Subject: Walking plush puppy for next year's range

Hello,

We sell battery toys to gift shops and supermarkets, and want a plush puppy for children from three years up. It should look like a young spaniel: white, with brown ears, eye patches and tail. Switched on and set down, it walks and wags, stops, barks with a nodding head, then walks on by itself until switched off. Each walk should last at least 5 seconds and each bout of barking at least 3. We need no steering or remote control.

We plan 300,000 a year. Our ex-works target is 4 euros without batteries, which is tight, so please look hard at everything that does not make the dog move or bark.

To fit the gift box it may be at most 190 mm long, 160 mm wide and 170 mm high, in any position it takes. With batteries it should stay under 230 g. It runs at 3 V on ordinary AA cells and takes about 1 W. We want at least 40 mm/s on a smooth floor, and it must stand on a 10 degree slope without tipping.

Children will pull it about. Eyes and nose must stand a 90 N pull. A paw, or the root of the tail, must take 50 N sideways. The cells must stay in when it falls off a table, and need a tool to remove. Holding the dog still must not overheat it. No finger should reach the works. EN 71 and EN 62115 apply.

We mould and assemble plastic toys and have our own cutting and sewing rooms. Toolmakers, die casters, printers, electronics assemblers, blow moulders, and spring, pressing and wire-heading firms are all within a day's drive.

Regards,
Product management

---

## What the dog has to do on 3 V

Two AA cells in series give the 3 V. At the 230 g limit the dog weighs 2.3 N. If one crank of 2.5 mm throw lifts all of it, that takes 2.3 × 2.5 = 5.8 mN m. A 10 degree slope adds 0.4 N over 30 mm of travel a turn, or 1.9 mN m. Walking therefore needs about 8 mN m at the crank.

The rough loads are separate: 90 N on eyes and nose, 50 N across a paw or the tail's root, and a fall with 46 g of cells inside.

## One motor, and no electronics

A motor each for legs and head, with a board, timer and loudspeaker, would do the job. So would one reversing motor with one-way clutches, but it too needs a board to time it. At 4 euros I drop both. One bought 130 motor runs one way only, the gears do the timing, and a bellows with a squeaker reed does the barking.

The reduction is 3 × 4 × 5 = 60:1, so 8,000 rpm becomes 133 rpm at the crank. The motor's 0.6 mN m would be 36 there; I count on 23 after losses, about three times the need.

## Forty teeth against forty-one

A wide 10-tooth pinion drives two gears on one shaft. The sliding gear has 40 teeth and the ramp gear 41, so the ramp gear falls back one turn in 41. That takes 41 turns at 167 rpm, about 15 s.

A ramp on its face holds the sliding gear in mesh with the crank gear for about 9 s. Then a spring pushes it out. The gears part after 1.8 mm of the 4 mm travel, and only then does the bark cam come under the neck lever, so the motor never carries both loads.

The cam lifts the lever, which nods the head 12 degrees and squeezes the bellows by 10 mm. I estimate 4.9 N at the bellows. With arms of 49 and 25 mm, that is 9.6 N on the cam. The cam is nylon because the lever's shoe is acetal.

## Four legs from two eccentrics

Cranking all four legs needs a second crankshaft, and its place over the hind legs is where the motor lies. Instead, two opposed eccentrics drive the forelegs. Each foreleg also slides on a fixed rod 15 mm below the crank, so its foot moves in an oval. A bent wire on each side rocks the hind leg the other way, and diagonal legs move together.

The sole is 45 mm below the rod, so a forefoot travels 2 × 2.5 × 45 / 15 = 15 mm a stroke; a hind foot makes about 13.5. Two strokes a turn at 2.2 turns a second give 60 to 66 mm/s before slip.

The hind legs turn on a 4 mm steel rod. At 50 N on the sole it sees 50 × 45 / 6.3 = 360 MPa. Its C10C can yield from about 300 MPa when cold-drawn, so the rod needs a stronger steel before release. A 3 mm rod would see 850 MPa there. The forelegs have 3 mm because they also lean on the eccentrics' flanges and on ribs of the chassis; how much that takes off their rod is still to be worked out. Both rods are headed at one end and riveted over a washer at the other.

## Cells low between the paws

End to end, two cells are 101 mm long, while the leg axes are 65 mm apart. Side by side they fit a bay of 54 by 30 mm under the belly, with their axes 29 mm above the floor. The heaviest item then lies low between the legs, which offsets the large head. The head shells have 0.8 mm walls and large windows for the same reason.

The door hooks in at the rear and has one captive M2 screw at the front. A 200 g shock on 46 g of cells is 90 N, half of it on the hook. The hook's post, 1.9 mm from the middle of the load, sees 45 × 1.9 / 4.3 + 45 / 14.4 = 23 MPa.

## A tail that gives way

A wire from the top of the right foreleg rocks an acetal pivot by about 22 degrees each way. The tail's core is a coil spring pressed onto the pivot. A rigid core would carry every push into the pivot; the spring bends aside. At 50 N across its root, the pivot sees 50 × 7.3 / 8.36 = 44 MPa.

## A coat without gaps

Fur glued to each shell would leave gaps at hips and neck. I sew 19 panels into one closed skin with 5 mm seam allowances and slack at every joint, and glue it round the battery door.

Eyes and nose have 4 mm stems through plush and a felt disc. Each is staked over a toothed 14 mm washer, wider than the 13 mm eye. At 90 N the eye's stem sees 7 MPa and the nose's cored stem 9 MPa.

## How the pieces are made

- **Injection moulding** suits 300,000 a year. Chassis halves, legs, door, eyes and nose are ABS; body and head shells are polypropylene; gears, eccentrics, neck lever and tail pivot are acetal; bark cam and lock washers are nylon. The chassis walls all stand along the mould's pull, which saves slides. The gears' gates are kept off their thrust faces.
- **Steel wire** is cut and headed for shafts and rods. The same 2 mm shaft is used four times, for three gear axes and the neck. Links and springs are spring wire.
- **Spring strip** is stamped for the three battery contacts.
- **Polyethylene** is blown for the bellows.
- **Plush and felt** are cut on steel-rule dies.

Bought parts are the motor, capacitor, slide switch, resettable fuse, reed, screws, nut, washers and wadding.

## Three leads and a fuse

The circuit is one loop: cells, switch, fuse, motor. Its three leads stay in the chassis and cross no joint. A stalled motor draws 3 / (1.4 + 0.55 + 0.3) = 1.3 A on new cells. At 2.4 V, with the highest resistance of the cells and of a new fuse, it draws 0.88 A. The fuse trips at 0.8 A, and at less once the motor's can, against which it lies, is warm.

## Building it from one side

The right chassis half lies flat and takes shafts, gears, lever, motor and bellows from above. Leads are soldered while both halves are open. Four screws close the box. Tail rod, legs and body shells follow, then the body's fur, the head shells and the fur of head and tail, and the battery door goes on last. The owner only ever opens the battery door.

## Check against the brief

- **Length, width, height:** met; about 170 mm with the head nodded and the tail swung back, 135 mm across the ears, 150 mm high, against 190, 160 and 170.
- **Mass under 230 g:** estimated at 175 to 200 g with cells, before head shells and chassis are made stronger; to be weighed.
- **Walk and bark times:** met by the gearing at 8,000 rpm for every full bout, about 9 s and 6 s against 5 and 3. Missed for the first bout after switching on: the gears resume where they stopped, so it can be shorter, or begin with a bark. A cure takes an extra contact that runs the gears on to the start of a walk, but the dog would then move for up to 15 s after switching off; I ask product management whether the first bout may stay as it is. The bark's load is the thin spot: I estimate 20 mN m with friction, against 21 at the motor's rated load. To be tested on weak cells.
- **40 mm/s:** 60 to 66 mm/s before slip; to be tested.
- **About 1 W:** 3 V × 0.3 A = 0.9 W expected; to be tested.
- **10 degree slope:** to be tested.
- **90 N on eyes and nose:** met in the stems, 7 and 9 MPa against about 40 for ABS; stakes, washers and cloth are to be tested. Missed as a lasting load carried on through the head to the feet: I estimate that the thin head shells yield from about 8 N and the chassis from 23 N. That is the price of a light head, and it is too high: before release, head shells and chassis must be made to carry 90 N. The neck spring then has a heavier head to lift back, so the bark's load is to be worked out again.
- **50 N on paw and tail root:** missed on paper by the hind rod until its steel is changed, and not shown for the forelegs' rod. The tail pivot's 44 MPa is below acetal's yield of about 65. All to be tested.
- **Cells:** tool needed, met; fall to be tested.
- **Holding it still:** a new fuse trips on paper, with only 10% in hand on weak cells. It resets itself, but its resistance is higher after a trip, so on weak cells a cool one may not trip again; the motor then takes up to 0.9 W. The fuse therefore lies against the motor's can, not at the switch: the can's heat lowers its trip current. Whether that is enough, and whether the fuse still holds the running 0.3 A there, is open. To be tested; if either fails, a thermal cut-out on the can must replace the fuse.
- **Works out of reach:** met by the closed coat; its seams are to be pull-tested.
- **EN 71 and EN 62115:** to be tested.
- **4 euros:** not costed, so still open; a costing is due before release. One motor, no board, a blown bellows, a shared shaft and moulds without slides for the chassis all serve it.

Wear remains a doubt: the crankshaft turns in greased ABS holes, and the ABS legs run on rods and eccentrics, all without bushes. Their life is to be tested.

The model doesn't yet have the changes due before release: its head shells and chassis are still the weak ones, and the hind legs' rod is still of C10C. Nor does it have the extra contact for a full first bout.

design.py (build123d, millimetres) builds the pieces and their assembly, and ends with product, the parts list, where each made piece names the folder of its shop programs. Its other words: bodies: what moves as one, the first standing still; joins: how the copies of a body hold; joints: a tree, each at 0 in the pose drawn; stops: copies that meet at the end of a range; loops: pins that close a linkage; couples: gears, screws, belts and cables; followers: pushed along until they touch; springs: their two ends; cables: drawn only; order: each copy with the way it comes from, and how far; show: about six seconds of the product at work; along: threaded on before the wire is fixed; pushed: stays until it is moved on; slings: cloth or cord fast to two bodies; yearly: how many are made in a year; spec: the ratings, loads, sizes and flows of such a product; turn: leaves its place by turning; drives: what moves each axis; balances: it walks, flies, swims or balances. Part 1 of 3:

FILE: design.py
"""Plush walking puppy. It faces -y; +x is its left side."""

import math
from bisect import bisect
from functools import cache, cached_property, partial
from itertools import accumulate

from build123d import *


# ---- The coat. Lumps are (centre, radii, fullness, turn); fullness 2 is an ellipsoid, 3 is full.
FUR = 0.45  # plush of 225 g/m2, drawn as a sheet of that weight at the tips of its pile
LAP = 5  # seam allowance: it lies under the next panel, or is turned in
FLOOR = 22  # underside of the chassis
BELLY = FLOOR - FUR

TRUNK = ((0, 10, 52), (41, 57, 37), 2.7)
BACK = ((0, 26, 78), (30, 39, 25), 2.5, (17, 0, 0))
NECK = ((0, -23, 76), (26, 23, 17))
BRISKET = ((0, -21, 26), (22, 16, 14), 3)
GROIN = ((0, 40, 27), (20, 14, 13), 3)  # behind the switch
SHOULDER = ((30, -24, 43), (15, 17, 24))
HAUNCH = ((31, 37, 45), (15, 19, 29))
DOCK = ((2, 52, 88), (12, 10, 10))  # where the tail leaves the rump

SKULL = ((0, -35, 113), (38, 32, 34), 2.6)
BRIDGE = ((0, -67, 99), (19, 21, 16), 2.2)
STOP = ((0, -61, 112), (11, 10, 14))  # the pile between the eyes
LIP = ((14, -74, 91), (15, 15, 14))
CHEEK = ((20, -56, 92), (16, 17, 16))
JAW = ((0, -61, 80), (15, 15, 7))
THROAT = ((0, -27, 90), (25, 25, 20))
HEAD_AT = Location((0, -48, 103), (-15, 0, 0))  # the head's panels are laid out from here
MUZZLE_SEAM, NAPE_SEAM, THROAT_SEAM = -25, 35, 24  # y
STRIPE_DIE, STRIPE_WAIST, STRIPE_WAIST_Z = 100, 26, 21  # the forehead's edges are arcs, closest above the eyes
CHIN_WIDTH = 40
NECK_AXIS = Plane(Location((0, -26, 87), (20, 0, 0)))
HEAD_OPENING, NECK_OPENING = 46, 44  # the head's fur tucks into the body's all round, with a fold of slack at the nape

EAR_AT = Pos(49.5, -49, 100) * Rot(0, 0, -19) * Rot(0, -24, 0) * Rot(-9, 0, 0) * Plane.YZ.location
EAR = (((0, 6, 1), (17, 26, 13.5), 2.2), ((-4, -18, -2), (19, 17, 11), 2.5), ((0, 32, -3.5), (14, 17, 9), 2, (-22, 0, 0)))
EAR_SEAM = (0, 10, -4)

TAIL_Y, TAIL_CURL_Y, WAG = 48, 52, 17  # its axis, the plane of its curl, and how far it has swung
TAIL_AT = Location((0, TAIL_CURL_Y, 104), (90, WAG, 0))
TAIL = (((-7, 0, 0), (14.5, 22, 12), 2.2, (0, 0, 45)), ((-23, 18, 0), (13, 18, 12), 2.1), ((-13, 33, 0), (12, 18, 11.5), 2.2, (0, 0, 88)))
TAIL_BEND, TAIL_ROOT, TAIL_OPENING = (-23, 16, 0), -9, 24  # its root lies inside the rump

HIP_Z, FORE_Y, WHEELBASE = 45, -27, 65
HIND_Y = FORE_Y + WHEELBASE
FORE_X, HIND_X = 37, 41  # middles of the paws
FORE_SLEEVE = (((0, 4, -24), (16, 16, 22), 2.3), ((0, -1, -37), (16, 18, 11), 2.6))  # about the hip
HIND_SLEEVE = (((0, 0, -23), (13, 14, 24), 2.3), ((0, -1, -38), (12, 15, 10), 2.8))
FORE_TOES = [((x, y, -37), (5, 7, 6)) for x, y in ((-9, -11), (0, -13.5), (9, -11))]
HIND_TOES = [((x, y, -40), (4, 6, 5)) for x, y in ((-7, -9), (0, -11.5), (7, -9))]
HIND_CLEFTS = [((side * 12, -7.5, -44), (4, 2.2, 5), 2, (0, 0, side * -25)) for side in (-1, 1)]  # where a seam draws the paw in
CUFF = -18.5  # a sleeve's mouth, inside the body's fur

EYE_SEAT, NOSE_SEAT = 11, 11  # eyes and nose draw the fur flat about so far round them
EYE_D, EYE_HIGH, EYE_RIM, EYE_BACK_D = 13, 6, 1.8, 11.5
EYE_AT = Plane(Location((21.5, -61, 114), (86, 24, 0)))
NOSE_AT = Plane(Location((0, -85.5, 104), (64, 0, 0)))
NOSE = (((0, 2, 0), (7, 4.5, 6.5), 2.3), ((0, -2.5, 0), (4.5, 4, 5.5)))
NOSE_WING = ((5, 0.5, 0), (3.5, 3.8, 4.5))
NOSTRIL, NOSTRIL_D = (3.6, -0.4), 2.6
TONGUE_WIDE, TONGUE_LONG, FELT, MOUTH_Z = 13, 5, 1, -31.5
TONGUE_ROOT = (22, 4)  # caught in the mouth's seam
TONGUE_AT = HEAD_AT * Location((0, MUZZLE_SEAM + FELT, MOUTH_Z), (90, 0, 0))
LOCK_D, LOCK_THICK, LOCK_HUB = 14, 1.2, 2.4
LOCK_TEETH, LOCK_TOOTH_D, LOCK_TOOTH_HIGH, LOCK_TEETH_D = 8, 1.4, 0.25, 10
BACKING_D, BACKING_SQUEEZE = 16, 0.2  # a felt disc doubles the plush behind eyes and nose
STEM_D, STAKE_D, STAKE_HIGH, NOSE_CORE_D = 4, 6, 1.4, 1.8  # the stems of eyes and nose are staked over their washers
LOCK_DEPTH = FUR + FELT - BACKING_SQUEEZE
STEM_GRIP = LOCK_DEPTH + LOCK_HUB
FORE_SLOT, HIND_SLOT = (4, 32, 21.5), (0, 28.5, 28.2)  # the belly's edge round a sleeve: middle behind the leg's line, width, inner end
BELLY_TRIM = [(21, -45), (33, -12), (33, 30), (29, 62)]  # it blunts the points beside the sleeves
HEM_HALF, HEM_FRONT, HEM_REAR = 24.5, -33, 48  # the flanks are turned in over the belly as far as this

# ---- The mechanism
# Places are (y, z). Pieces on the cross shafts are built with their z along the dog's x.
LEFT, RIGHT = 1, -1
DRAFT, SHELL_DRAFT = 0.6, 1.5
SHAFT_D, SEAT_D, GEAR_BORE, RUN_D, PRESS_D = 2, 2.05, 2.1, 2.2, 1.95  # steel wire, and the holes that it lies, runs and is pressed in
PLAY, SHAFT_POINT, LEAD_IN = 0.2, 0.3, 0.5
SCREW_D, SCREW_LONG, PILOT_D, CLEAR_D = 2.3, 8, 1.8, 2.6  # tapping screws
BOSS_D, WELL_D, WELL_FLOOR, SPIGOT = 4.6, 5, 2.2, 1


def toward(start, length, angle):
    return start[0] + length * math.cos(math.radians(angle)), start[1] + length * math.sin(math.radians(angle))


def turned(point, angle, origin=(0, 0)):
    return toward(origin, math.hypot(*point), math.degrees(math.atan2(point[1], point[0])) + angle)


def heading(start, end):
    return math.degrees(math.atan2(end[1] - start[1], end[0] - start[0]))


# Gear train, 60:1: motor 10 on crown 30; crown's 10 on middle 40; middle's wide 10, through the sliding gear, on crank gear 50.
# The wide pinion also turns the ramp gear, which lags one turn in 41 behind the sliding gear: 15 s at 8,000 rpm.
# Its ramp holds the sliding gear in the crank gear for 9 s; then the spring slides it out, and only after that the bark cam under the neck lever.
# Teeth, cam and all plain bearings are greased.
MODULE, PRESSURE_ANGLE, BACKLASH, SHIFT = 0.5, 20, 0.05, 0.3
PINION_TEETH, CROWN_TEETH, WHEEL_TEETH, RAMP_TEETH, CRANK_TEETH = 10, 30, 40, 41, 50
SPREAD, SLIDER_SHIFT, RAMP_SHIFT = 0.2, 0.12, -0.4  # these shifts let 40 and 41 teeth run at one distance from the wide pinion
THROW, GUIDE_DROP = 2.5, 15
CRANK = (FORE_Y, HIP_Z + GUIDE_DROP)
SLIDER_WAY, MIDDLE_WAY, CROWN_WAY = 15, -55, 10  # from each shaft to the next
SLIDER = toward(CRANK, MODULE * (CRANK_TEETH + WHEEL_TEETH) / 2, SLIDER_WAY)
MIDDLE = toward(SLIDER, MODULE * (WHEEL_TEETH + PINION_TEETH) / 2 + SPREAD, MIDDLE_WAY)
CROWN = toward(MIDDLE, MODULE * (WHEEL_TEETH + PINION_TEETH) / 2, CROWN_WAY)
NECK_PIN = (-28, 79)
FACE, WIDE_FACE, HUB_D, TOOTH_LEAD = 2, 10.4, 3.9, 0.3
HUB_FROM, HUB_TO = -14.4, 3  # x of the gears' ends
GATE_SUNK, GATE_SECTOR = 0.6, 108  # a gate on a hub's end lies in a recess, so that its vestige stays off the thrust face
WHEEL_X, RAMP_X, SLIDER_X, CRANK_X = -14, -11.5, -3.5, -3.3  # x of their right faces, while it walks
MESH = SLIDER_X + FACE - CRANK_X
RAMP_WEB, LIFT, RAMP_R, RAMP_WIDE, NUB_D = 1, 4, 6, 1.6, 2.4
RAMP_ROOM_D, RAMP_RECESS = 16, 1.1  # the ramp runs in a recess of the sliding gear
RAMP_UP, RAMP_HIGH, RAMP_DOWN, RAMP_TO_GO = 55, 185, 25, 50
CROWN_IN, CROWN_OUT, CROWN_ROOT, CROWN_TIP, CROWN_WEB = 7.2, 8.4, -3.3, -2.15, 1.2
LEVER_THICK = 2
CAM_X = LEVER_THICK / 2 + MESH
CAM_WIDE, CAM_LOW, CAM_HIGH, CAM_RISE, CAM_TIP_R, CAM_BEVEL = 2.6, 3.7, 9.4, 300, 0.5, 0.3
KEY_D, KEY_FLAT, KEY_GRIP = 4.6, 1.95, 0.1
KEY_END = CAM_X + CAM_WIDE + 1.5  # it centres the shift spring
SHIFT_SPRING = dict(wire=0.4, outer=6.2, active_coils=7, free_length=17)

# Motor: standard 130 can with a knurled shaft, flats up and down.
CAN_D, CAN_FLATS, CAN_LONG, MOTOR_SHAFT, NOSE_BOSS, TAIL_BOSS = 20, 15, 25, 9.5, (6, 1.6), (10, 2)
MOTOR_Y, TAG_X, TAG_LONG = 26.5, 4, 3
MOTOR_END = MOTOR_Y + CAN_LONG
PINION_Y, PINION_LONG = CROWN[0] + CROWN_IN - 0.6, 3.6

# Chassis: two side plates with the walls standing on them.
INNER, PLATE, RIB = 15, 1.1, 1.3
OUTER = INNER + PLATE
CELL_D, CELL_LONG = 14.3, 50.3  # AA
CELL_X, CELL_Z = 7.4, FLOOR + 7.3
BAY_FRONT, BAY_REAR, BAY_TOP, BEAD_D = -26.1, 28.1, 36.5, 1.8
FRONT, REAR, HEEL, DECK = -32.7, MOTOR_END + RIB, 46.5, 69.2
TOWER_FRONT, TOWER_REAR, TOWER_TOP, BROW_R = 3.2, 32.5, 91.5, 15.2
NECK_SCREW, NECK_LUG_R = (-35, 75.7), 3.8  # it ties the halves beside the neck's pin, against a side load on the head
NECK_SPIGOT_PLAY = 0.4  # the other three spigots locate the halves
CHASSIS_SCREWS = [(-14, 44.5), (20, 44), (35.5, 83), NECK_SCREW]
WINDOWS = [((8, 72), (26, 87)), ((43, 46), (50, 66)), ((32, 31), (47, 40.5)), ((-7, 40), (13, 47))]  # the first two let out the bark and the motor's heat
CEILING_BARS, CEILING_BAR = 3, 10
SHELL_POSTS, POST_X = [(-7, 51), (24, 63)], 24
SWITCH_Y, SWITCH_BODY, KNOB, SWITCH_TRAVEL, SWITCH_PITCH = 38, (11, 6, 5), 3, 3, 3
FUSE_D, FUSE_THICK, FUSE_PITCH, FUSE_LEG, FUSE_WIRE = 7.4, 3.1, 5.1, 2, 0.5  # MF-R040, legs trimmed so that it clears the hip rod
DOOR_THICK, DOOR_SCREW_Y, DOOR_END = 1.4, -29.4, 30.6
TONGUE_HALF, TONGUE_THICK, TONGUE_REACH = 4, 1.8, 1.9
DOOR_BOSS_D, DOOR_BOSS, DOOR_WELL_D, DOOR_SEAT = 6.4, 2.2, 4.3, 0.4  # heights above the door's inner face
NUT_FLATS, NUT_HIGH, NUT_PLAY, DOOR_SCREW_LONG = 4, 1.2, 0.1, 6  # M2; the square nut is 5.7 across its corners, in a pocket that is shut on all six sides
NUT_Z = FLOOR + DOOR_BOSS + RIB
STRIP, CONTACT_WIDE, CONTACT_R = 0.2, 6, 0.8
CLIP_GRIP, PIP_GAP = BEAD_D / 2 - CONTACT_R, 0.75  # how far a clip lies behind the wall's face, and a pip before it
POLE_GUARD = 1.3  # a rib beside each plus contact keeps a reversed cell off it
CLIP_FROM, CLIP_TO = (CELL_X + way * (CONTACT_WIDE / 2 + PLAY) for way in (-1, 1))  # a clip sits between a divider on the bead and a rib behind the wall
DIVIDER_THICK, DIVIDER_HIGH = 1.1, 2.2
LEAF_FOLD, LEAF_FREE, LEAF_LONG, LEAF_TIP, LEAF_TIP_BEND = 170, 15, 8.2, 1.5, 35  # both legs bend: 1.2 N on a cell of 49.2, 3.2 N on one of 50.5

# Legs. A foreleg rides on an eccentric and slides on the guide rod; a link rocks the hind leg the other way.
WIRE_D, WIRE_R, WIRE_X = 1.5, 3, 18.2
ROD_D, HIP_ROD_D, ROD_BOSS_WALL = 3, 4, 1.5
ROD_HEAD_OVER, ROD_HEAD_HIGH, RIVET_HIGH, WASHER_THICK = 3, 1, 0.8, 0.5
TENON_D = {ROD_D: 2.5, HIP_ROD_D: 3}  # for washers M2.5 and M3
LEG_X, LEG_PLATE, LEG_HUB, LEG_BOSS, LEG_WALL = 20.2, 1.6, 4, 10, 1.1
FORE_FLANGE, HIND_FLANGE = 1.4, 1.9
THRUST_HALF, THRUST_DROP = 9.5, 7  # ribs that a foreleg leans on, beside the crank and under the guide rod
ECCENTRIC_D, FLANGE_D, FLANGE = 10, 12.5, 1.2
LINK_DROP, LINK_RISE, TAIL_LUG = 28, 14.5, 10  # link and tail holes from the eccentric, and from the hind hip
LEDGE = -15.5  # where a leg steps out to its paw, from the hip
ROD_LONG = 2 * (LEG_X + LEG_BOSS) + PLAY  # from head to shoulder
CRANK_LONG = 2 * (LEG_X + LEG_HUB + PLAY + FLANGE)
CRANK_SEAT_D, CRANK_SEAT_END, CRANK_COLLAR_D, CRANK_COLLAR = 2.5, 3.5, 3.5, 1
CRANK_FLAT, CRANK_FLAT_FROM = 0.6, LEG_X - 2 * PLAY  # from the axis, and from the middle
SEAT_BOSS_D, SEAT_FLOOR = 4.2, 18.8  # the gear shafts stand deep in the right half, and so within 0.4 of upright when the left goes on
SHAFT_LONG, SHAFT_X = INNER + SEAT_FLOOR - 2 * PLAY, (INNER - SEAT_FLOOR) / 2
STRIDE = 140
ECCENTRICS = {side: toward(CRANK, side * THROW, STRIDE) for side in (LEFT, RIGHT)}
FORE_LEAN = {side: heading((FORE_Y, HIP_Z), ECCENTRICS[side]) - 90 for side in (LEFT, RIGHT)}
FORE_HIP = {side: turned((0, -GUIDE_DROP), FORE_LEAN[side], ECCENTRICS[side]) for side in (LEFT, RIGHT)}
SOLE = {"fore": (GUIDE_DROP, ECCENTRICS[RIGHT][1]), "hind": (0, HIP_Z)}  # rockers: centre above the hip, radius
LINK_FRONT = {side: turned((0, -LINK_DROP), FORE_LEAN[side], ECCENTRICS[side]) for side in (LEFT, RIGHT)}
LINK_LONG = round(math.dist((FORE_Y, CRANK[1] - LINK_DROP), (HIND_Y, HIP_Z + LINK_RISE)), 1)


def hind_lean(front):
    span = math.dist(front, (HIND_Y, HIP_Z))
    return heading(front, (HIND_Y, HIP_Z)) + 90 - math.degrees(math.acos((span**2 + LINK_RISE**2 - LINK_LONG**2) / (2 * span * LINK_RISE)))


HIND_LEAN = {side: hind_lean(LINK_FRONT[side]) for side in (LEFT, RIGHT)}
LINK_REAR = {side: turned((0, LINK_RISE), HIND_LEAN[side], (HIND_Y, HIP_Z)) for side in (LEFT, RIGHT)}

# Tail: a rod from the top of the right foreleg crosses the deck to the pivot's arm.
TAIL_ARM, TAIL_EYE_Z, TAIL_D, TAIL_JOURNAL_D, TAIL_KNEE_Z, TAIL_SLANT = 11, 73.4, 4.4, 3, 93, 42
PEG_D, PEG_HIGH, PEG_SCREW_LONG, PEG_WASHER_D = 4.4, 2.4, 5, 6.5
PEG_TOP = TAIL_EYE_Z + PEG_HIGH / 2
ROD_CROSS_Y, EYE_R = 42.5, (PEG_D + WIRE_D) / 2 + PLAY
TAIL_ROD_FRONT = turned((0, TAIL_LUG), FORE_LEAN[RIGHT], ECCENTRICS[RIGHT])
TAIL_PEG = toward((0, TAIL_Y), TAIL_ARM, WAG)  # (x, y)
TAIL_SPIGOT, TAIL_BARB, TAIL_BARBS = 5, 0.15, (2.4, 4)  # its barbs stand between the coils
TAIL_SPRING, TAIL_SPRING_FROM = dict(wire=0.8, outer=4.9, active_coils=16, free_length=28), 3

# Head: the bark cam lifts the lever's arm, which nods the head and squeezes the bellows by 10 mm with 4.9 N; the cam takes 20 mN m of its 21.
# When the cam lets go, the spring in the bellows snaps both back, and 2 cm3 of air rush in through the reed.
NOD, LEVER_HUB, LEVER_HUB_D = 12, 10, 6.4
FINGER_R, FINGER_WAY, FINGER_TOE, FINGER_HEEL = 4, 74, 14, 45  # the finger ends in a shoe: an arc from toe to heel
FINGER_GAP = 0.5  # over the cam's low part, so that the cam can slide in
ARM_FLANGE, POST_FLANGE, POST_HALF, POST_FLANGE_TO, ARM_HALF, KNEE_HALF = 1.8, 2, 7.6, 120, 4, 1.9  # flanged for a pull of 90 N on the head
PADDLE_Z, PADDLE_THICK, PADDLE_HALF, PADDLE_FROM, PADDLE_TO = 72.5, 1.4, 6.5, 10.3, 30
FOOT_Z, FOOT_THICK, FOOT_HALF = DECK - 0.15, 1.8, 10.5  # the bar at the arm's end, which meets both stops
SEAT_Z, ROOF_Z = PADDLE_Z + PADDLE_THICK, TOWER_TOP - RIB
NECK_SPRING = dict(wire=0.38, outer=6.4, active_coils=6, free_length=18.5)  # its coils are still open when the lever meets its stop
BELLOWS_Y, BELLOWS_D, BELLOWS_WAIST, BELLOWS_FOLDS, BELLOWS_WALL, BELLOWS_NECK, BELLOWS_NECK_D = 21, 19.5, 10.5, 4, 0.3, 2, 8.2
BELLOWS_BORE = BELLOWS_NECK_D - 2 * BELLOWS_WALL  # calibrated: the spring passes it, and the reed stretches it by 0.4, so that no air passes by
BELLOWS_CREST, BELLOWS_ROOT = 0.9, 0.3  # flats of a fold; it is solid at 4.8
BELLOWS_HIGH = ROOF_Z - SEAT_Z + 0.2  # it presses on the paddle at rest too
REED_D, REED_FLANGE_D, REED_FLANGE, REED_SLEEVE, REED_STEM_D, REED_LONG, REED_BORE = 8, 10, 0.6, 2.4, 5.4, 6, 2.5
REED_Z = ROOF_Z + BELLOWS_NECK
HEAD_SCREWS, HEAD_POST_THICK = [(-30, 103), (-30, 128)], 3
SHELL_WALL = 0.8
HEAD_SHELL_HALF, HEAD_SHELL_FACE = 23, -54
SNOUT = ((0, -62, 96), (13, 23, 12), 2.4)
HEAD_SHELL_NECK = [(-50, 70), (-41, 90), (-8, 97), (10, 97), (10, 70)]
HEAD_WINDOWS = [[(-49, 108), (-37, 128)], [(-23, 106), (-13, 126)], [(-74, 92), (-58, 100)]]  # they keep the head light
BODY_SHELL_NECK = [(-60, 65), (-40, 70), (-20, 79), (-3, 88), (8, 110), (-60, 110)]
FORE_ARCH = 43  # the foreleg's shin swings clear under it
BODY_SHELL_HEM = [(-60, 10), (-60, 33), (-41, 33), (-37, FORE_ARCH), (-12, FORE_ARCH), (-7, 31), (22, 31), (27, 40), (49, 40), (53, 33), (80, 33), (80, 10)]
VENT_WIDE, VENTS = 8, [(5, 54, 78), (38, 56, 78)]  # y, and z from and to; they let out the bark and the motor's heat
RUMP_DECK = Plane(Location((0, 36, 94), (-15, 0, 0)))


# ---- Sculpted shapes. A shape is a function of (x, y, z): the distance from its face, negative inside.
def placed(shape, place):
    plane = Plane(place)
    (ox, oy, oz), (a, b, c), (d, e, f), (g, h, i) = map(tuple, (plane.origin, plane.x_dir, plane.y_dir, plane.z_dir))

    def moved(x, y, z):
        x, y, z = x - ox, y - oy, z - oz
        return shape(a * x + b * y + c * z, d * x + e * y + f * z, g * x + h * y + i * z)

    return moved


def lump(centre, radii, fullness=2, turn=(0, 0, 0)):
    (a, b, c), n, size = radii, fullness, math.prod(radii) ** (1 / 3)
    return placed(lambda x, y, z: size * ((abs(x / a) ** n + abs(y / b) ** n + abs(z / c) ** n) ** (1 / n) - 1), Location(centre, turn))


def pair(shape):
    return shape, lambda x, y, z: shape(-x, y, z)


def blend(soft, *shapes):
    """The shapes run together; soft is the size of the blends between them."""
    return lambda x, y, z: -soft * math.log(sum([math.exp(-shape(x, y, z) / soft) for shape in shapes]))


def common(soft, *shapes):
    """What lies in all of the shapes, with rounded edges."""
    return blend(-soft, *shapes)


def grown(shape, by):
    return lambda x, y, z: shape(x, y, z) - by


def outside(shape):
    return lambda x, y, z: -shape(x, y, z)


def seated(shape, seat, radius, sunk=0):
    """The shape with a flat round seat on that plane."""
    height = placed(lambda x, y, z: z - sunk, seat.location)
    share = placed(lambda x, y, z: math.exp(-((math.hypot(x, y, z) / radius) ** 4)), seat.location)
    return lambda x, y, z: (w := share(x, y, z)) * height(x, y, z) + (1 - w) * shape(x, y, z)


def drafted(shape):
    """The shape's left half, with draft where it meets the parting."""
    return lambda x, y, z: shape(x, y, z) - 5 * math.tan(math.radians(SHELL_DRAFT)) * math.exp(-x / 5)


def reach(shape, start, way):
    """About where the line from start, inside the shape, comes out."""
    (x, y, z), (u, v, w), near, far = start, way, 0, 1.6
    for _ in range(8):
        t = (near + far) / 2
        near, far = (t, far) if shape(x + t * u, y + t * v, z + t * w) < 0 else (near, t)
    return start + way * t


def settle(shape, point, keep=Vector()):
    """The nearest point of the shape's face, without moving along keep; and the step that leads 1 further out."""
    for _ in range(2):
        x, y, z = point
        here = shape(x, y, z)
        slope = Vector(shape(x + 0.01, y, z) - here, shape(x, y + 0.01, z) - here, shape(x, y, z + 0.01) - here) * 100
        way = slope - keep * slope.dot(keep)
        way /= way.dot(way)
        point -= way * here
    return point, way * slope.length


def evenly(points):
    """As many points at even steps round the same ring."""
    loop = [*points, points[0]]
    run = [0, *accumulate((b - a).length for a, b in zip(loop, loop[1:]))]
    steps = [(bisect(run, s := run[-1] * k / len(points)) - 1, s) for k in range(len(points))]
    return [loop[i] + (loop[i + 1] - loop[i]) * ((s - run[i]) / (run[i + 1] - run[i])) for i, s in steps]


class Form:
    """A shape lofted through rings about a plane's z axis: from the plane up to the pole or, if whole, from pole to pole.
    size: roughly its radii; spine: how far the rings' centre climbs on the way to the pole."""

    def __init__(self, shape, plane, size, rings, spokes, whole=False, spine=0):
        self.shape, self.plane, self.size, self.rings, self.spokes, self.whole, self.spine = shape, plane, size, rings, spokes, whole, spine

    def spots(self, up):
        plane, (a, b, c) = self.plane, self.size
        start = plane.origin + plane.z_dir * (self.spine * math.sin(math.radians(up)))
        rise = math.radians(up * up / 90 if self.spine else up)
        turns = [2 * math.pi * k / self.spokes for k in range(self.spokes)]
        ways = [(plane.x_dir * (a * math.cos(t)) + plane.y_dir * (b * math.sin(t))) * math.cos(rise) + plane.z_dir * (c * math.sin(rise)) for t in turns]
        ring = [(reach(self.shape, start, way), None) for way in ways]
        for _ in range(2):
            ring = [settle(self.shape, p, plane.z_dir * (up == 0 and not self.whole)) for p in evenly([p for p, _ in ring])]
        return ring

    @cached_property
    def net(self):
        def flat(ring):
            point, normal = settle(self.shape, sum((p for p, _ in ring), Vector()) / len(ring))
            return [(p - normal * (p - point).dot(normal), normal) for p, _ in ring]

        first, last = -88 * self.whole, 88
        net = [self.spots(first + (last - first) * i / self.rings) for i in range(self.rings + 1)]
        return [flat(net[0]) if self.whole else net[0], *net[1:-1], flat(net[-1])]

    def ring(self, index, inset=0, lay=None):
        """lay: a function of (x, y, z), by which it lies deeper still."""
        points = [p - n * (inset + (lay(*p) if lay else 0)) for p, n in self.net[index]]
        return Wire([Edge.make_spline(points, periodic=True, parameters=list(range(self.spokes + 1)))])

    @cache
    def solid(self, inset=0, lay=None):
        return Solid.make_loft([self.ring(i, inset, lay) for i in range(self.rings + 1)])


def other_side(place):
    """The place of a piece that is mirrored in its own YZ plane, on the dog's other side."""
    p = Plane(place)
    return Plane((-p.origin.X, p.origin.Y, p.origin.Z), (p.x_dir.X, -p.x_dir.Y, -p.x_dir.Z), (-p.z_dir.X, p.z_dir.Y, p.z_dir.Z)).location


def mirrored(piece, about=Plane.YZ):
    return mirror(piece, about)


def across(y, z):
    """A plane square to the cross shafts, on the dog's middle."""
    return Plane((0, y, z), (0, 1, 0), (1, 0, 0))


def leg_shape(lumps, toes, centre, radius):
    """A leg about its hip, on a rocker sole."""
    return common(0.5, blend(0.8, blend(2, *[lump(*one) for one in lumps]), *[lump(*toe) for toe in toes]), lambda x, y, z: math.hypot(y, z - centre) - radius)


fore_shape, hind_shape = leg_shape(FORE_SLEEVE, FORE_TOES, *SOLE["fore"]), leg_shape(HIND_SLEEVE, HIND_TOES, *SOLE["hind"])
cleft_hind_shape = common(0.5, hind_shape, *[outside(lump(*cleft)) for cleft in HIND_CLEFTS])
FORE_HIPS = {side: Location((side * FORE_X, *FORE_HIP[side]), (FORE_LEAN[side], 0, 0)) for side in (LEFT, RIGHT)}
HIND_HIPS = {side: Location((side * HIND_X, HIND_Y, HIP_Z), (HIND_LEAN[side], 0, 0)) for side in (LEFT, RIGHT)}
ear_shape = blend(3.5, *[lump(*one) for one in EAR])
tail_shape = blend(1.6, *[lump(*one) for one in TAIL])
bare_head = blend(3, lump(*SKULL), lump(*BRIDGE), lump(*STOP), lump(*JAW), lump(*THROAT), *pair(lump(*LIP)), *pair(lump(*CHEEK)))
half_head = seated(seated(bare_head, EYE_AT, EYE_SEAT, FUR), NOSE_AT, NOSE_SEAT)
head_shape = placed(lambda x, y, z: half_head(abs(x), y, z), HEAD_AT.inverse())
trunk_lumps = [lump(*TRUNK), lump(*BACK), lump(*NECK)]
leg_shapes = [grown(placed(shape, place), FUR) for shape, hips in ((fore_shape, FORE_HIPS), (hind_shape, HIND_HIPS)) for place in hips.values()]
bare_body = blend(3, blend(5, *trunk_lumps, *pair(lump(*SHOULDER)), *pair(lump(*HAUNCH))), lump(*BRISKET), lump(*GROIN), lump(*DOCK), *leg_shapes)
body_shape = common(1.5, bare_body, outside(blend(3, lump(*SKULL), lump(*JAW), *pair(lump(*CHEEK)))))

BODY_FORM = Form(body_shape, Plane((0, 8, BELLY)), (46, 56, 50), 40, 96, spine=42)
HEAD_FORM = Form(head_shape, across(0, 0), (42, 40, 40), 52, 80, whole=True)
EAR_FORMS = {side: Form(ear_shape, Plane(EAR_SEAM, (1, 0, 0), (0, 0, side)), (20, 40, 15), 21, 48) for side in (1, -1)}
TAIL_FORM = Form(tail_shape, Plane(TAIL_BEND), (24, 26, 20), 21, 72)
FORE_FORM, HIND_FORM = (Form(common(3.5, shape, lambda x, y, z: z - CUFF - 2), Plane((0, 0, -32)), (17, 18, 15), 28, 48, whole=True) for shape in (fore_shape, cleft_hind_shape))


# ---- The coat's panels. Their openings are cut by hollow punches: (plane that the punch starts from, diameter, depth).
def punch_on(plane, d, start, depth):
    return plane.offset(start), d, depth


def stripe_punch(side):
    return Plane((side * (STRIPE_WAIST + STRIPE_DIE) / 2, MUZZLE_SEAM - 2 * LAP, STRIPE_WAIST_Z), z_dir=(0, -1, 0)), STRIPE_DIE, 90


def on_head(plane):
    return Plane(HEAD_AT.inverse() * plane.location)


HEAD_PUNCH = punch_on(on_head(NECK_AXIS).reverse(), HEAD_OPENING, 35, 47)
EYE_PUNCH, NOSE_PUNCH = (punch_on(on_head(seat), STEM_D, 5, 12) for seat in (EYE_AT, NOSE_AT))
BODY_PUNCHES = [punch_on(NECK_AXIS, NECK_OPENING, 25, 50), punch_on(Plane((-2, TAIL_CURL_Y - 3, 98), z_dir=(0, 0.5, 1)), TAIL_OPENING, 15, 30)]
FAR = 200
PATCH_EDGE, BROW_Z = STRIPE_WAIST / 2 - LAP, -5


def over_forehead(x, y, z):
    """Muzzle and nape rise over the forehead's seam allowance."""
    beside = STRIPE_DIE / 2 - math.hypot(abs(x) - (STRIPE_WAIST + STRIPE_DIE) / 2, z - STRIPE_WAIST_Z)
    return -FUR / (1 + math.exp(2 * max(beside, BROW_Z - z, MUZZLE_SEAM - LAP - y, y - NAPE_SEAM - LAP) - LAP))


def under_left_flank(x, y, z):
    """The right flank sinks, and lies one thickness deeper from LAP before the spine on."""
    return FUR * math.cos(math.pi / 2 * min(max(-x / LAP - 1, 0), 2) / 2) ** 2


def box(low, high):
    return Solid.make_box(*(Vector(high) - Vector(low)), Plane(low))


def leg_slots():
    """Where the sleeves pass the belly."""
    with BuildSketch() as sketch:
        for hips, (behind, wide, inner) in ((FORE_HIPS, FORE_SLOT), (HIND_HIPS, HIND_SLOT)):
            for side, place in hips.items():
                with Locations((side * (inner + wide), (place * Pos(0, behind, FLOOR - HIP_Z)).position.Y)):
                    RectangleRounded(2 * wide, wide, 0.4 * wide)
    return sketch.sketch


def turned_in(plane, mouths):
    """A seam allowance that is turned in on the plane as far as the faces mouths, and all behind it; the plane's z points into the panel."""
    return plane * box((-FAR, -FAR, -2), (FAR, FAR, FUR)) - [Solid.extrude(mouth.moved(Pos(plane.z_dir * -3)), plane.z_dir * 6) for mouth in mouths]


def body_hem():
    slots = leg_slots()
    with BuildSketch() as mouth:
        with Locations((0, (HEM_FRONT + HEM_REAR) / 2)):
            RectangleRounded(2 * HEM_HALF, HEM_REAR - HEM_FRONT, 2)
        add(slots)
    return turned_in(Plane.XY.offset(FLOOR), mouth.sketch.moved(Pos(Z=FLOOR)).faces())


def plain_seam(form):
    return turned_in(form.plane, [Face(form.ring(0, FUR + LAP))])


def lip(start, end):
    """The mouth's seam, between the patches."""
    return box((-PATCH_EDGE, start, -FAR), (PATCH_EDGE, end, MOUTH_Z + LAP))


class Panel:
    """Plush on a form, trimmed to the box from low to high. inset, lay: how deep it lies; hem: gives what is turned in."""

    def __init__(self, form, low=(-FAR, -FAR, -FAR), high=(FAR, FAR, FAR), punches=(), inset=0, lay=None, hem=None):
        self.form, self.low, self.high, self.punches, self.inset, self.lay, self.hem = form, low, high, punches, inset, lay, hem

    @cached_property
    def room(self):
        room = self.form.solid(self.inset + FUR, self.lay)
        return room - self.hem() if self.hem else room

    @cached_property
    def part(self):
        skin = self.form.solid(self.inset, self.lay) - self.room
        with BuildPart() as part:
            add(skin)
            add(box(self.low, self.high), mode=Mode.INTERSECT)
            for plane, d, depth in self.punches:
                with Locations(plane):
                    Cylinder(d / 2, depth, align=(Align.CENTER, Align.CENTER, Align.MAX), mode=Mode.SUBTRACT)
        return part.part


MUZZLE = Panel(HEAD_FORM, high=(FAR, MUZZLE_SEAM, FAR), punches=[NOSE_PUNCH], lay=over_forehead, hem=lambda: lip(MUZZLE_SEAM - FUR, FAR))
FOREHEAD = Panel(HEAD_FORM, (-FAR, MUZZLE_SEAM - LAP, BROW_Z), (FAR, NAPE_SEAM + LAP, FAR), [stripe_punch(LEFT), stripe_punch(RIGHT)])
CHIN = Panel(HEAD_FORM, (-CHIN_WIDTH / 2, MUZZLE_SEAM + FELT, -FAR), (CHIN_WIDTH / 2, THROAT_SEAM, BROW_Z), [HEAD_PUNCH], hem=lambda: lip(-FAR, MUZZLE_SEAM + FELT + FUR))
NAPE = Panel(HEAD_FORM, (-FAR, NAPE_SEAM, -FAR), punches=[HEAD_PUNCH], lay=over_forehead)
PATCH = Panel(HEAD_FORM, (PATCH_EDGE, MUZZLE_SEAM - LAP, -FAR), (FAR, NAPE_SEAM + LAP, FAR), [EYE_PUNCH, HEAD_PUNCH], inset=FUR)
LEFT_FLANK = Panel(BODY_FORM, (0, -FAR, FLOOR), punches=BODY_PUNCHES, hem=body_hem)
RIGHT_FLANK = Panel(BODY_FORM, (-FAR, -FAR, FLOOR), (LAP, FAR, FAR), BODY_PUNCHES, lay=under_left_flank, hem=body_hem)
FORE_SOCK, HIND_SOCK = (Panel(form, high=(FAR, FAR, CUFF)) for form in (FORE_FORM, HIND_FORM))
OUTER_EAR, INNER_EAR = (Panel(form, hem=partial(plain_seam, form)) for form in EAR_FORMS.values())
TAIL_HALF = Panel(TAIL_FORM, (-FAR, TAIL_ROOT, -FAR), hem=partial(plain_seam, TAIL_FORM))


def make_muzzle_fur():
    return MUZZLE.part


def make_forehead_fur():
    return FOREHEAD.part


def make_chin_fur():
    return CHIN.part


def make_nape_fur():
    return NAPE.part


def make_left_eye_patch():
    """Sewn under the edges of the white panels."""
    return PATCH.part


def make_right_eye_patch():
    return mirrored(make_left_eye_patch())


def make_left_body_fur():
    return LEFT_FLANK.part


def make_right_body_fur():
    return RIGHT_FLANK.part


def make_fore_sleeve():
    return FORE_SOCK.part


def make_hind_sleeve():
    return HIND_SOCK.part


def make_left_outer_ear():
    """The ears hang unstuffed: their thickness is pile."""
    return OUTER_EAR.part


def make_left_inner_ear():
    return INNER_EAR.part


def make_right_outer_ear():
    return mirrored(make_left_outer_ear())


def make_right_inner_ear():
    return mirrored(make_left_inner_ear())


def make_front_tail_fur():
    return TAIL_HALF.part


def make_rear_tail_fur():
    return mirrored(make_front_tail_fur(), Plane.XY)


# ---- Moulded features
def post(place, d, start, end, draft=DRAFT):
    """A round boss that tapers from start to end; a hole, if it is subtracted."""
    taper = abs(end - start) * math.tan(math.radians(draft))
    plane = Plane((*place, start), (1, 0, 0), (0, 0, 1 if end > start else -1))
    return Solid.make_cone(d / 2, d / 2 - taper, abs(end - start), plane) if draft else Solid.make_cylinder(d / 2, abs(end - start), plane)


def funnel(place, d, mouth, way, deep=LEAD_IN):
    """The lead-in of a hole of diameter d that runs that way from its mouth."""
    return post(place, d + 2 * deep, mouth, mouth + way * (deep + 0.1), 45)


def rib(corners, start, end, draft=DRAFT):
    """A wall with that outline at start, tapering toward end. Two corners give a rectangle."""
    if len(corners) == 2:
        (a, b), (c, d) = corners
        corners = [(a, b), (c, b), (c, d), (a, d)]
    return tapered(Wire.make_polygon(corners), start, end, draft)


def tapered(outline, start, end, draft=DRAFT):
    top = outline.offset_2d(-abs(end - start) * math.tan(math.radians(draft)), Kind.INTERSECTION) if draft else outline
    return Solid.make_loft([outline.moved(Pos(Z=start)), top.moved(Pos(Z=end))], ruled=True)


def rod(start, end, d):
    return Solid.make_cylinder(d / 2, (Vector(end) - Vector(start)).length, Plane(start, z_dir=Vector(end) - Vector(start)))


def bar(start, end, thick):
    """The corners of a straight wall."""
    way = heading(start, end)
    return [toward(point, thick / 2, way + turn) for point, turn in ((start, -90), (end, -90), (end, 90), (start, 90))]


def profile(corners):
    """All that lies within an outline of (height, z), seen from the front."""
    return Solid.extrude(Face(Wire.make_polygon([(-FAR, y, z) for y, z in corners])), (2 * FAR, 0, 0))


def hull(*circles):
    """The outline round two circles (centre, radius)."""
    (a, p), (b, q) = circles
    way, spread = heading(a, b), math.degrees(math.acos((p - q) / math.dist(a, b)))
    with BuildSketch() as sketch:
        with BuildLine():
            ThreePointArc(*(toward(a, p, way + t) for t in (spread, 180, -spread)))
            Line(toward(a, p, way - spread), toward(b, q, way - spread))
            ThreePointArc(*(toward(b, q, way + t) for t in (-spread, 0, spread)))
            Line(toward(b, q, way + spread), toward(a, p, way + spread))
        make_face()
    return sketch.sketch


def toothed(count, shift, less=0):
    """Involute spur teeth, all round smaller by less; the first points along x."""
    pitch, angle = MODULE * count / 2, math.radians(PRESSURE_ANGLE)
    base, root, tip = pitch * math.cos(angle), pitch + MODULE * (shift - 1.25) - less, pitch + MODULE * (shift + (0.9 if count == PINION_TEETH else 1)) - less
    involute = lambda a: math.tan(a) - a
    thick = MODULE * (math.pi / 2 + 2 * shift * math.tan(angle)) - BACKLASH - 2.3 * less
    half = lambda r: math.degrees(thick / (2 * pitch) + involute(angle) - involute(math.acos(min(base / r, 1))))
    foot = max(base, root)
    edges = []
    for k in range(count):
        at = lambda r, side, k=k: toward((0, 0), r, 360 * k / count + side * half(r))
        edges += [Edge.make_three_point_arc(*(at(r, side) for r in (foot, (foot + tip) / 2, tip))) for side in (-1, 1)]
        edges += [Edge.make_line(at(tip, -1), at(tip, 1)), Edge.make_line(at(root, 1), at(root, -1, k + 1))]
        edges += [Edge.make_line(at(root, side), at(foot, side)) for side in (-1, 1) if foot > root]
    return Wire(edges)


def teeth(count, shift, start, end, draft=0):
    if not draft:
        return Solid.extrude(Face(toothed(count, shift)).moved(Pos(Z=start)), (0, 0, end - start))
    taper = (end - start) * math.tan(math.radians(draft))
    return Solid.make_loft([toothed(count, shift, taper * share).moved(Pos(Z=z)) for share, z in ((-0.25, start), (0.75, end))], ruled=True)


def led_in(count, shift, face, way):
    """The blank of a gear whose teeth are bevelled at the face that slides into mesh; way points into the gear."""
    tip = MODULE * (count / 2 + shift + 1)
    return post((0, 0), 2 * (tip - TOOTH_LEAD), face, face + way * FACE, -45)


def meshed(way, teeth_here, teeth_there, turn_there):
    """How far a gear is turned to mesh with one that stands in direction way from it."""
    return way + 180 / teeth_here - (turn_there - way - 180) * teeth_there / teeth_here


CROWN_TURN = 180 / CROWN_TEETH
MIDDLE_TURN = meshed(CROWN_WAY, WHEEL_TEETH, PINION_TEETH, CROWN_TURN)
SLIDER_TURN = meshed(MIDDLE_WAY, WHEEL_TEETH, PINION_TEETH, MIDDLE_TURN)
RAMP_TURN = meshed(MIDDLE_WAY, RAMP_TEETH, PINION_TEETH, MIDDLE_TURN)
CRANK_TURN = meshed(SLIDER_WAY, CRANK_TEETH, WHEEL_TEETH, SLIDER_TURN)


# ---- Gears
def hub_bore(waist, ends=(HUB_FROM, HUB_TO)):
    """Two drafted pins meet at the waist."""
    return [post((0, 0), GEAR_BORE, waist, end, -0.5) for end in ends]


def gate_recess(face, way, turn=0):
    """A sector of a hub's end; way points into the gear."""
    return rib([(0, 0), *[toward((0, 0), 2 * HUB_D, turn + side * GATE_SECTOR / 2) for side in (-1, 1)]], face, face + way * GATE_SUNK, 5)


def make_motor_pinion():
    with BuildPart() as part:
        add(teeth(PINION_TEETH, SHIFT, 0, PINION_LONG))
        add(post((0, 0), PRESS_D, 0, PINION_LONG, 0), mode=Mode.SUBTRACT)
    return part.part


def crown_tooth(radius):
    """A face tooth's section: the rack that the pinion would roll on at that radius."""
    pitch, angle = MODULE * PINION_TEETH / 2, math.radians(PRESSURE_ANGLE)
    line = radius * PINION_TEETH / CROWN_TEETH
    slope = math.acos(pitch * math.cos(angle) / line)
    pinion = line * (MODULE * (math.pi / 2 + 2 * SHIFT * math.tan(angle)) / pitch + 2 * (math.tan(angle) - angle - math.tan(slope) + slope))
    half = lambda z: (2 * math.pi * radius / CROWN_TEETH - pinion - BACKLASH) / 2 - (z + line) * math.tan(slope)
    return Wire.make_polygon([(radius, side * half(z), z) for side, z in ((-1, CROWN_ROOT), (-1, CROWN_TIP), (1, CROWN_TIP), (1, CROWN_ROOT))])


def make_crown_gear():
    tooth = Solid.make_loft([crown_tooth(CROWN_IN), crown_tooth(CROWN_OUT)], ruled=True)
    with BuildPart() as part:
        add(teeth(PINION_TEETH, SHIFT, HUB_FROM, RAMP_X))
        add(post((0, 0), 6.5, CROWN_ROOT - CROWN_WEB, RAMP_X))
        add(post((0, 0), 2 * CROWN_OUT + 0.4, CROWN_ROOT - CROWN_WEB, CROWN_ROOT, 0))
        add(post((0, 0), HUB_D + 0.2, CROWN_ROOT, HUB_TO))
        with PolarLocations(0, CROWN_TEETH):
            add(tooth)
        add(hub_bore(CROWN_ROOT), mode=Mode.SUBTRACT)
        add(gate_recess(HUB_TO, -1), mode=Mode.SUBTRACT)
    return part.part


def make_middle_gear():
    with BuildPart() as part:
        add(teeth(WHEEL_TEETH, -SHIFT, WHEEL_X, WHEEL_X + FACE))
        add(teeth(PINION_TEETH, SHIFT, WHEEL_X + FACE, WHEEL_X + FACE + WIDE_FACE, 0.5))
        add(post((0, 0), HUB_D, WHEEL_X + FACE + WIDE_FACE, HUB_TO, 0.7))
        add(post((0, 0), HUB_D, WHEEL_X, HUB_FROM, 0))
        add(hub_bore((HUB_FROM + HUB_TO) / 2), mode=Mode.SUBTRACT)
    return part.part


RAMP_FLOOR = RAMP_X + RAMP_WEB
RAMP_TOP = RAMP_FLOOR + LIFT


def make_ramp_gear():
    """The sliding gear's nub climbs, rides high and drops as the angle rises."""
    end = SLIDER_TURN - RAMP_TURN + RAMP_TO_GO
    start = end - RAMP_HIGH

    def slope(top, span):
        run = 2 * RAMP_R * math.sin(math.radians(abs(span) / 2))
        return Plane(Rot(Z=top + span / 2) * Pos(RAMP_R, 0, RAMP_FLOOR + LIFT / 2) * Rot(X=-math.copysign(math.degrees(math.atan2(LIFT, run)), span)))

    def track(first, last):
        with BuildPart() as sector:
            with BuildSketch(Plane.XZ.rotated((0, 0, first))):
                with Locations((RAMP_R, RAMP_FLOOR + LIFT / 2)):
                    Rectangle(RAMP_WIDE, LIFT)
            revolve(axis=Axis.Z, revolution_arc=last - first)
        return sector.part

    ramps = [track(start - RAMP_UP - 10, start + 10).split(slope(start, -RAMP_UP), Keep.BOTTOM), track(start + 10, end - 10), track(end - 10, end + RAMP_DOWN + 10).split(slope(end, RAMP_DOWN), Keep.BOTTOM)]
    with BuildPart() as part:
        add(teeth(RAMP_TEETH, RAMP_SHIFT, RAMP_X, RAMP_X + FACE))
        add(post((0, 0), RAMP_ROOM_D, RAMP_TOP, RAMP_FLOOR), mode=Mode.SUBTRACT)
        add(post((0, 0), HUB_D + 0.4, RAMP_FLOOR, RAMP_TOP - RAMP_RECESS))
        add(post((0, 0), HUB_D, RAMP_X, HUB_FROM, 0))
        add(ramps)
        add(post((0, 0), GEAR_BORE, HUB_FROM, RAMP_TOP, 0), mode=Mode.SUBTRACT)
        add(gate_recess(HUB_FROM, 1), mode=Mode.SUBTRACT)
    return part.part


def key(grow=0):
    """The seat of the bark cam: the flat turns it, and the shift spring keeps it on its shoulder."""
    with BuildSketch(Plane.XY.offset(CAM_X)) as sketch:
        Circle(KEY_D / 2 + grow)
        split(bisect_by=Plane.YZ.offset(KEY_FLAT + grow), keep=Keep.BOTTOM)
    return sketch.sketch


def make_sliding_gear():
    seat, web = key(KEY_GRIP / 2), SLIDER_X + RAMP_RECESS
    with BuildPart() as part:
        add(teeth(WHEEL_TEETH, SLIDER_SHIFT, SLIDER_X, SLIDER_X + FACE))
        add(led_in(WHEEL_TEETH, SLIDER_SHIFT, SLIDER_X + FACE, -1), mode=Mode.INTERSECT)
        add(post((0, 0), RAMP_ROOM_D, SLIDER_X, web), mode=Mode.SUBTRACT)
        add(post((0, 0), HUB_D + 0.4, web, SLIDER_X))
        add(post((0, 0), KEY_D + 1.6, SLIDER_X + FACE, CAM_X))
        extrude(seat, KEY_END - CAM_X)
        chamfer(part.faces().sort_by(Axis.Z)[-1].edges(), TOOTH_LEAD)
        add(post((RAMP_R, 0), NUB_D, RAMP_TOP + NUB_D / 2, web, -DRAFT))
        with Locations((RAMP_R, 0, RAMP_TOP + NUB_D / 2)):
            Sphere(NUB_D / 2)
        add(hub_bore(CAM_X, (SLIDER_X, KEY_END)), mode=Mode.SUBTRACT)
        add(gate_recess(KEY_END, -1, 180), mode=Mode.SUBTRACT)
    return part.part


def make_bark_cam():
    """A snail: it lifts slowly and lets go at once. Nylon under the acetal shoe: 10 N press with 24 MPa on the whole track, 52 on the last 0.4.
    After that the shoe meets the bevel, and pushes the cam aside against the shift spring."""
    seat = key()
    with BuildPart() as part:
        with BuildSketch(Plane.XY.offset(CAM_X)) as outline:
            with BuildLine():
                rise = Spline([toward((0, 0), CAM_LOW + (CAM_HIGH - CAM_LOW) * k / 12, CAM_RISE * (1 - k / 12)) for k in range(13)])
                Line(rise @ 1, (CAM_LOW, 0))
                RadiusArc((CAM_LOW, 0), rise @ 0, CAM_LOW)
            make_face()
            fillet(outline.vertices().sort_by(Axis.X)[-1], CAM_TIP_R)
        extrude(amount=CAM_WIDE)
        chamfer(part.faces().sort_by(Axis.Z)[0].edges(), CAM_BEVEL)
        extrude(seat, CAM_WIDE, mode=Mode.SUBTRACT)
    return part.part

def make_crank_gear():
    """It passes the crankshaft's end freely, and is pressed over the knurl up to the collar."""
    bore = CRANK_SEAT_D - SHAFT_D + PRESS_D
    with BuildPart() as part:
        add(teeth(CRANK_TEETH, -SLIDER_SHIFT, CRANK_X, CRANK_X + FACE))
        add(led_in(CRANK_TEETH, -SLIDER_SHIFT, CRANK_X, 1), mode=Mode.INTERSECT)
        add(post((0, 0), CRANK_SEAT_D + 2.8, CRANK_X + FACE, CRANK_SEAT_END))
        add([post((0, 0), bore, CRANK_X, CRANK_SEAT_END, 0), funnel((0, 0), bore, CRANK_X, 1, PLAY)], mode=Mode.SUBTRACT)
    return part.part


def make_eccentric():
    """The flat in its bore faces the throw; the bore's floor stops on the crankshaft's end."""
    start, end = LEG_X - PLAY, CRANK_LONG / 2
    with BuildSketch(Plane.XY.offset(start)) as bore:
        Circle(PRESS_D / 2)
        split(bisect_by=Plane.YZ.offset(CRANK_FLAT - (SHAFT_D - PRESS_D) / 2), keep=Keep.BOTTOM)
    with BuildPart() as part:
        add(post((THROW, 0), ECCENTRIC_D, end - FLANGE, start, 0.5))
        chamfer(part.faces().sort_by(Axis.Z)[0].edges(), SHAFT_POINT)
        add(post((THROW, 0), FLANGE_D, end - FLANGE, end, 0))
        add(post((THROW, 0), ECCENTRIC_D - 2.8, start, end - FLANGE, 1), mode=Mode.SUBTRACT)
        add([post((0, 0), BOSS_D, end - FLANGE, start, 1), post((0, 0), BOSS_D, end, end + FLANGE, 2)])
        extrude(bore.sketch, end - start, mode=Mode.SUBTRACT)
        add(funnel((0, 0), 2 * CRANK_FLAT, start, 1, 0.7), mode=Mode.SUBTRACT)
    return part.part


# ---- Wire
def make_gear_shaft():
    with BuildPart() as part:
        Cylinder(SHAFT_D / 2, SHAFT_LONG)
        chamfer(part.edges().filter_by(GeomType.CIRCLE), SHAFT_POINT)
    return part.part


def axle_outline(d, blank):
    """Of a leg's rod, as (r, z): the head at the left; at the right a tenon, which is riveted over its washer."""
    tenon, head, end = TENON_D[d] / 2, (d + ROD_HEAD_OVER) / 2, ROD_LONG / 2
    washer, rivet = -end - WASHER_THICK, 1.5 * tenon
    tip = washer - RIVET_HIGH * (rivet / tenon) ** 2
    tail = [(0, tip), (tenon - SHAFT_POINT, tip), (tenon, tip + SHAFT_POINT)] if blank else [(0, washer - RIVET_HIGH), (rivet, washer - RIVET_HIGH), (rivet, washer), (tenon, washer)]
    return [*tail, (tenon, -end), (d / 2, -end), (d / 2, end), (head, end), (head, end + ROD_HEAD_HIGH), (0, end + ROD_HEAD_HIGH)]


def axle(d, blank=False):
    with BuildPart() as part:
        with BuildSketch(Plane.XZ):
            Polygon(*axle_outline(d, blank), align=None)
        revolve(axis=Axis.Z)
    return part.part


def make_leg_rod():
    """The forelegs' guide."""
    return axle(ROD_D)


def make_hip_rod():
    return axle(HIP_ROD_D)


def crankshaft_outline():
    """As (r, z): the gear's seat is knurled, and ends at a collar."""
    r, end, seat, collar = SHAFT_D / 2, CRANK_LONG / 2, CRANK_SEAT_D / 2, CRANK_COLLAR_D / 2
    steps = [(r, CRANK_X - CRANK_COLLAR), (collar, CRANK_X - CRANK_COLLAR), (collar, CRANK_X), (seat, CRANK_X), (seat, CRANK_SEAT_END), (r, CRANK_SEAT_END + LEAD_IN)]
    return [(0, -end), (r - SHAFT_POINT, -end), (r, SHAFT_POINT - end), *steps, (r, end - SHAFT_POINT), (r - SHAFT_POINT, end), (0, end)]


def make_crankshaft():
    """Its two flats face opposite ways, and so set the eccentrics 180 degrees apart."""
    with BuildPart() as part:
        with BuildSketch(Plane.XZ):
            Polygon(*crankshaft_outline(), align=None)
        revolve(axis=Axis.Z)
        with Locations(Rot(), Rot(Y=180)):
            add(box((CRANK_FLAT, -SHAFT_D, CRANK_FLAT_FROM), (SHAFT_D, SHAFT_D, CRANK_LONG)), mode=Mode.SUBTRACT)
    return part.part


def bent(moves):
    """Wire from the origin along x, in the XY plane: each move is a straight length, or a bend (degrees to the left, radius)."""
    at, way, edges = (0, 0), 0, []
    for move in moves:
        if isinstance(move, tuple):
            angle, radius = move
            square = math.copysign(90, angle)
            centre = toward(at, radius, way + square)
            points = [toward(centre, radius, way - square + angle * k / 2) for k in range(3)]
            edges.append(Edge.make_three_point_arc(*points))
            at, way = points[2], way + angle
        else:
            edges.append(Edge.make_line(at, at := toward(at, move, way)))
    with BuildPart() as part:
        with BuildSketch(Plane.YZ):
            Circle(WIRE_D / 2)
        sweep(path=Wire(edges))
    return part.part


HOOK = LEG_X + LEG_HUB - WIRE_X
LINK_BENDS = [HOOK - WIRE_R, (90, WIRE_R), LINK_LONG - 2 * WIRE_R, (90, WIRE_R), HOOK - WIRE_R]
TAIL_ROD_SLOPE = heading(TAIL_ROD_FRONT, (TAIL_PEG[1], TAIL_EYE_Z))
TAIL_ROD_REACH = math.dist(TAIL_ROD_FRONT, (TAIL_PEG[1], TAIL_EYE_Z))
TAIL_ROD_TAIL = TAIL_PEG[1] - ROD_CROSS_Y
TAIL_ROD_BENDS = [HOOK - WIRE_R, (90, WIRE_R), TAIL_ROD_REACH - TAIL_ROD_TAIL - 2 * WIRE_R, (-90, WIRE_R), WIRE_X + TAIL_PEG[0] + EYE_R + 0.1 - 2 * WIRE_R, (90, WIRE_R), TAIL_ROD_TAIL - WIRE_R, (90, EYE_R), 0.2, (170, EYE_R)]


def make_side_link():
    """Spring wire: a held hind leg stalls the motor at 52 N in it. The chassis keeps its hooks in the legs."""
    return bent(LINK_BENDS)


def make_tail_rod():
    """Spring wire: when the tail is held, its dog-leg gives the crank's whole stroke and springs back."""
    return bent(TAIL_ROD_BENDS)


SHIFT_SPRING["fitted_length"] = INNER - CAM_X - CAM_WIDE
NECK_SPRING_Z = SEAT_Z + BELLOWS_WALL
NECK_SPRING["fitted_length"] = REED_Z - REED_SLEEVE - NECK_SPRING_Z
TAIL_SPRING["fitted_length"] = TAIL_SPRING["free_length"]


def coil(spring):
    with BuildPart() as part:
        with BuildSketch():
            Circle(spring["outer"] / 2)
            Circle(spring["outer"] / 2 - spring["wire"], mode=Mode.SUBTRACT)
        extrude(amount=spring["fitted_length"])
    return part.part


def make_shift_spring():
    return coil(SHIFT_SPRING)


def make_neck_spring():
    """It stands in the bellows, on its floor and round the reed's stem."""
    return coil(NECK_SPRING)


def make_tail_spring():
    """The tail's core, shut in its sewn sleeve: it bends aside under a push. Its end coils are closed."""
    return coil(TAIL_SPRING)


# ---- Chassis
BROW_FROM, BROW_TO = 114, 214  # the wall round the crank gear
BROW = [toward(CRANK, BROW_R, angle) for angle in (BROW_FROM, 180, BROW_TO)]
FRONT_WALL = [toward(CRANK, BROW_R - 0.05, BROW_TO - 2), (FRONT, 42), (FRONT, FLOOR), (FRONT + RIB, FLOOR), (FRONT + RIB, 42.4), toward(CRANK, BROW_R - RIB + 0.05, BROW_TO - 2)]
REAR_WALL = [(BAY_REAR, FLOOR), (HEEL, FLOOR), (REAR, 40), (REAR, DECK), (MOTOR_Y - RIB, DECK), (MOTOR_Y - RIB, DECK - RIB), (MOTOR_END, DECK - RIB), (MOTOR_END, 40.3), (HEEL - 0.8, FLOOR + RIB), (BAY_REAR, FLOOR + RIB)]
CHASSIS_OUTLINE = [(FRONT, 42), (FRONT, FLOOR), (HEEL, FLOOR), (REAR, 40), (REAR, DECK), (TOWER_REAR, DECK), (TOWER_REAR, 78), (39.8, 79.5), (39.8, 86.5), (TOWER_REAR, 88), (TOWER_REAR, TOWER_TOP), (TOWER_FRONT, TOWER_TOP), (-3.5, 84), (-28, 83), (-31.6, 82), (-33.4, 76.5)]
SWITCH_Z = FLOOR + RIB
RODS = {(FORE_Y, HIP_Z): ROD_D, (HIND_Y, HIP_Z): HIP_ROD_D}
SHAFTS = [CROWN, MIDDLE, SLIDER, NECK_PIN]
NUT_BLOCK_TOP = NUT_Z + 3.7
BEADS = {-1: BAY_FRONT - BEAD_D / 2 - 0.01, 1: BAY_REAR + BEAD_D / 2 + 0.01}
CLIPPED = {LEFT: [1], RIGHT: [-1, 1]}  # the beads of each half that carry a clip


def chassis_wells(side):
    """What is hollowed from outside: the screws' wells, the block beside the door's nut, and a window in line with each divider."""
    wells = [post(place, WELL_D + 0.3, OUTER, WELL_FLOOR * (1 if side == LEFT else 2)) for place in CHASSIS_SCREWS]
    beside_nut = rib([(FRONT + RIB, NUT_Z - 0.1), (BAY_FRONT - RIB, NUT_BLOCK_TOP - RIB + 0.1)], OUTER, NUT_FLATS / 2 + RIB)
    windows = [rib([(BEADS[way] - 1.2, BAY_TOP + 0.45), (BEADS[way] + 1.2, BAY_TOP + DIVIDER_HIGH + 0.6)], OUTER, CLIP_FROM) for way in CLIPPED[side]]
    return [*wells, beside_nut, *windows]


def chassis_seats(side, wall=0):
    """What is hollowed from inside, beyond the side plate's face: lead-ins, and the right half's deep seats."""
    lead_ins = [funnel(place, d + wall, INNER, 1) for place, d in ((CRANK, RUN_D), *[(place, d + 0.1) for place, d in RODS.items()])]
    return lead_ins + [post(place, SEAT_D + wall, INNER, SEAT_FLOOR + wall / 2, 0) for place in SHAFTS if side == RIGHT]


def side_plate():
    with BuildPart() as part:
        with BuildSketch(Plane.XY.offset(INNER)):
            with BuildLine():
                ThreePointArc(*BROW)
                Polyline(BROW[-1], *CHASSIS_OUTLINE, BROW[0])
            make_face()
            add(hull((NECK_PIN, LEVER_HUB_D / 2 + PLAY), (NECK_SCREW, NECK_LUG_R)))
            for (y0, z0), (y1, z1) in WINDOWS:
                with Locations(((y0 + y1) / 2, (z0 + z1) / 2)):
                    RectangleRounded(y1 - y0, z1 - z0, 2.5, mode=Mode.SUBTRACT)
        extrude(amount=PLATE, dir=(0, 0, 1))
    return part.part


def brow():
    taper = INNER * math.tan(math.radians(DRAFT))
    with BuildPart() as part:
        with BuildSketch(Plane.XZ.rotated((0, 0, BROW_FROM))):
            Polygon((BROW_R - RIB + taper, 0), (BROW_R - taper, 0), (BROW_R, INNER), (BROW_R - RIB, INNER), align=None)
        revolve(axis=Axis.Z, revolution_arc=BROW_TO - BROW_FROM)
    return Pos(*CRANK) * part.part
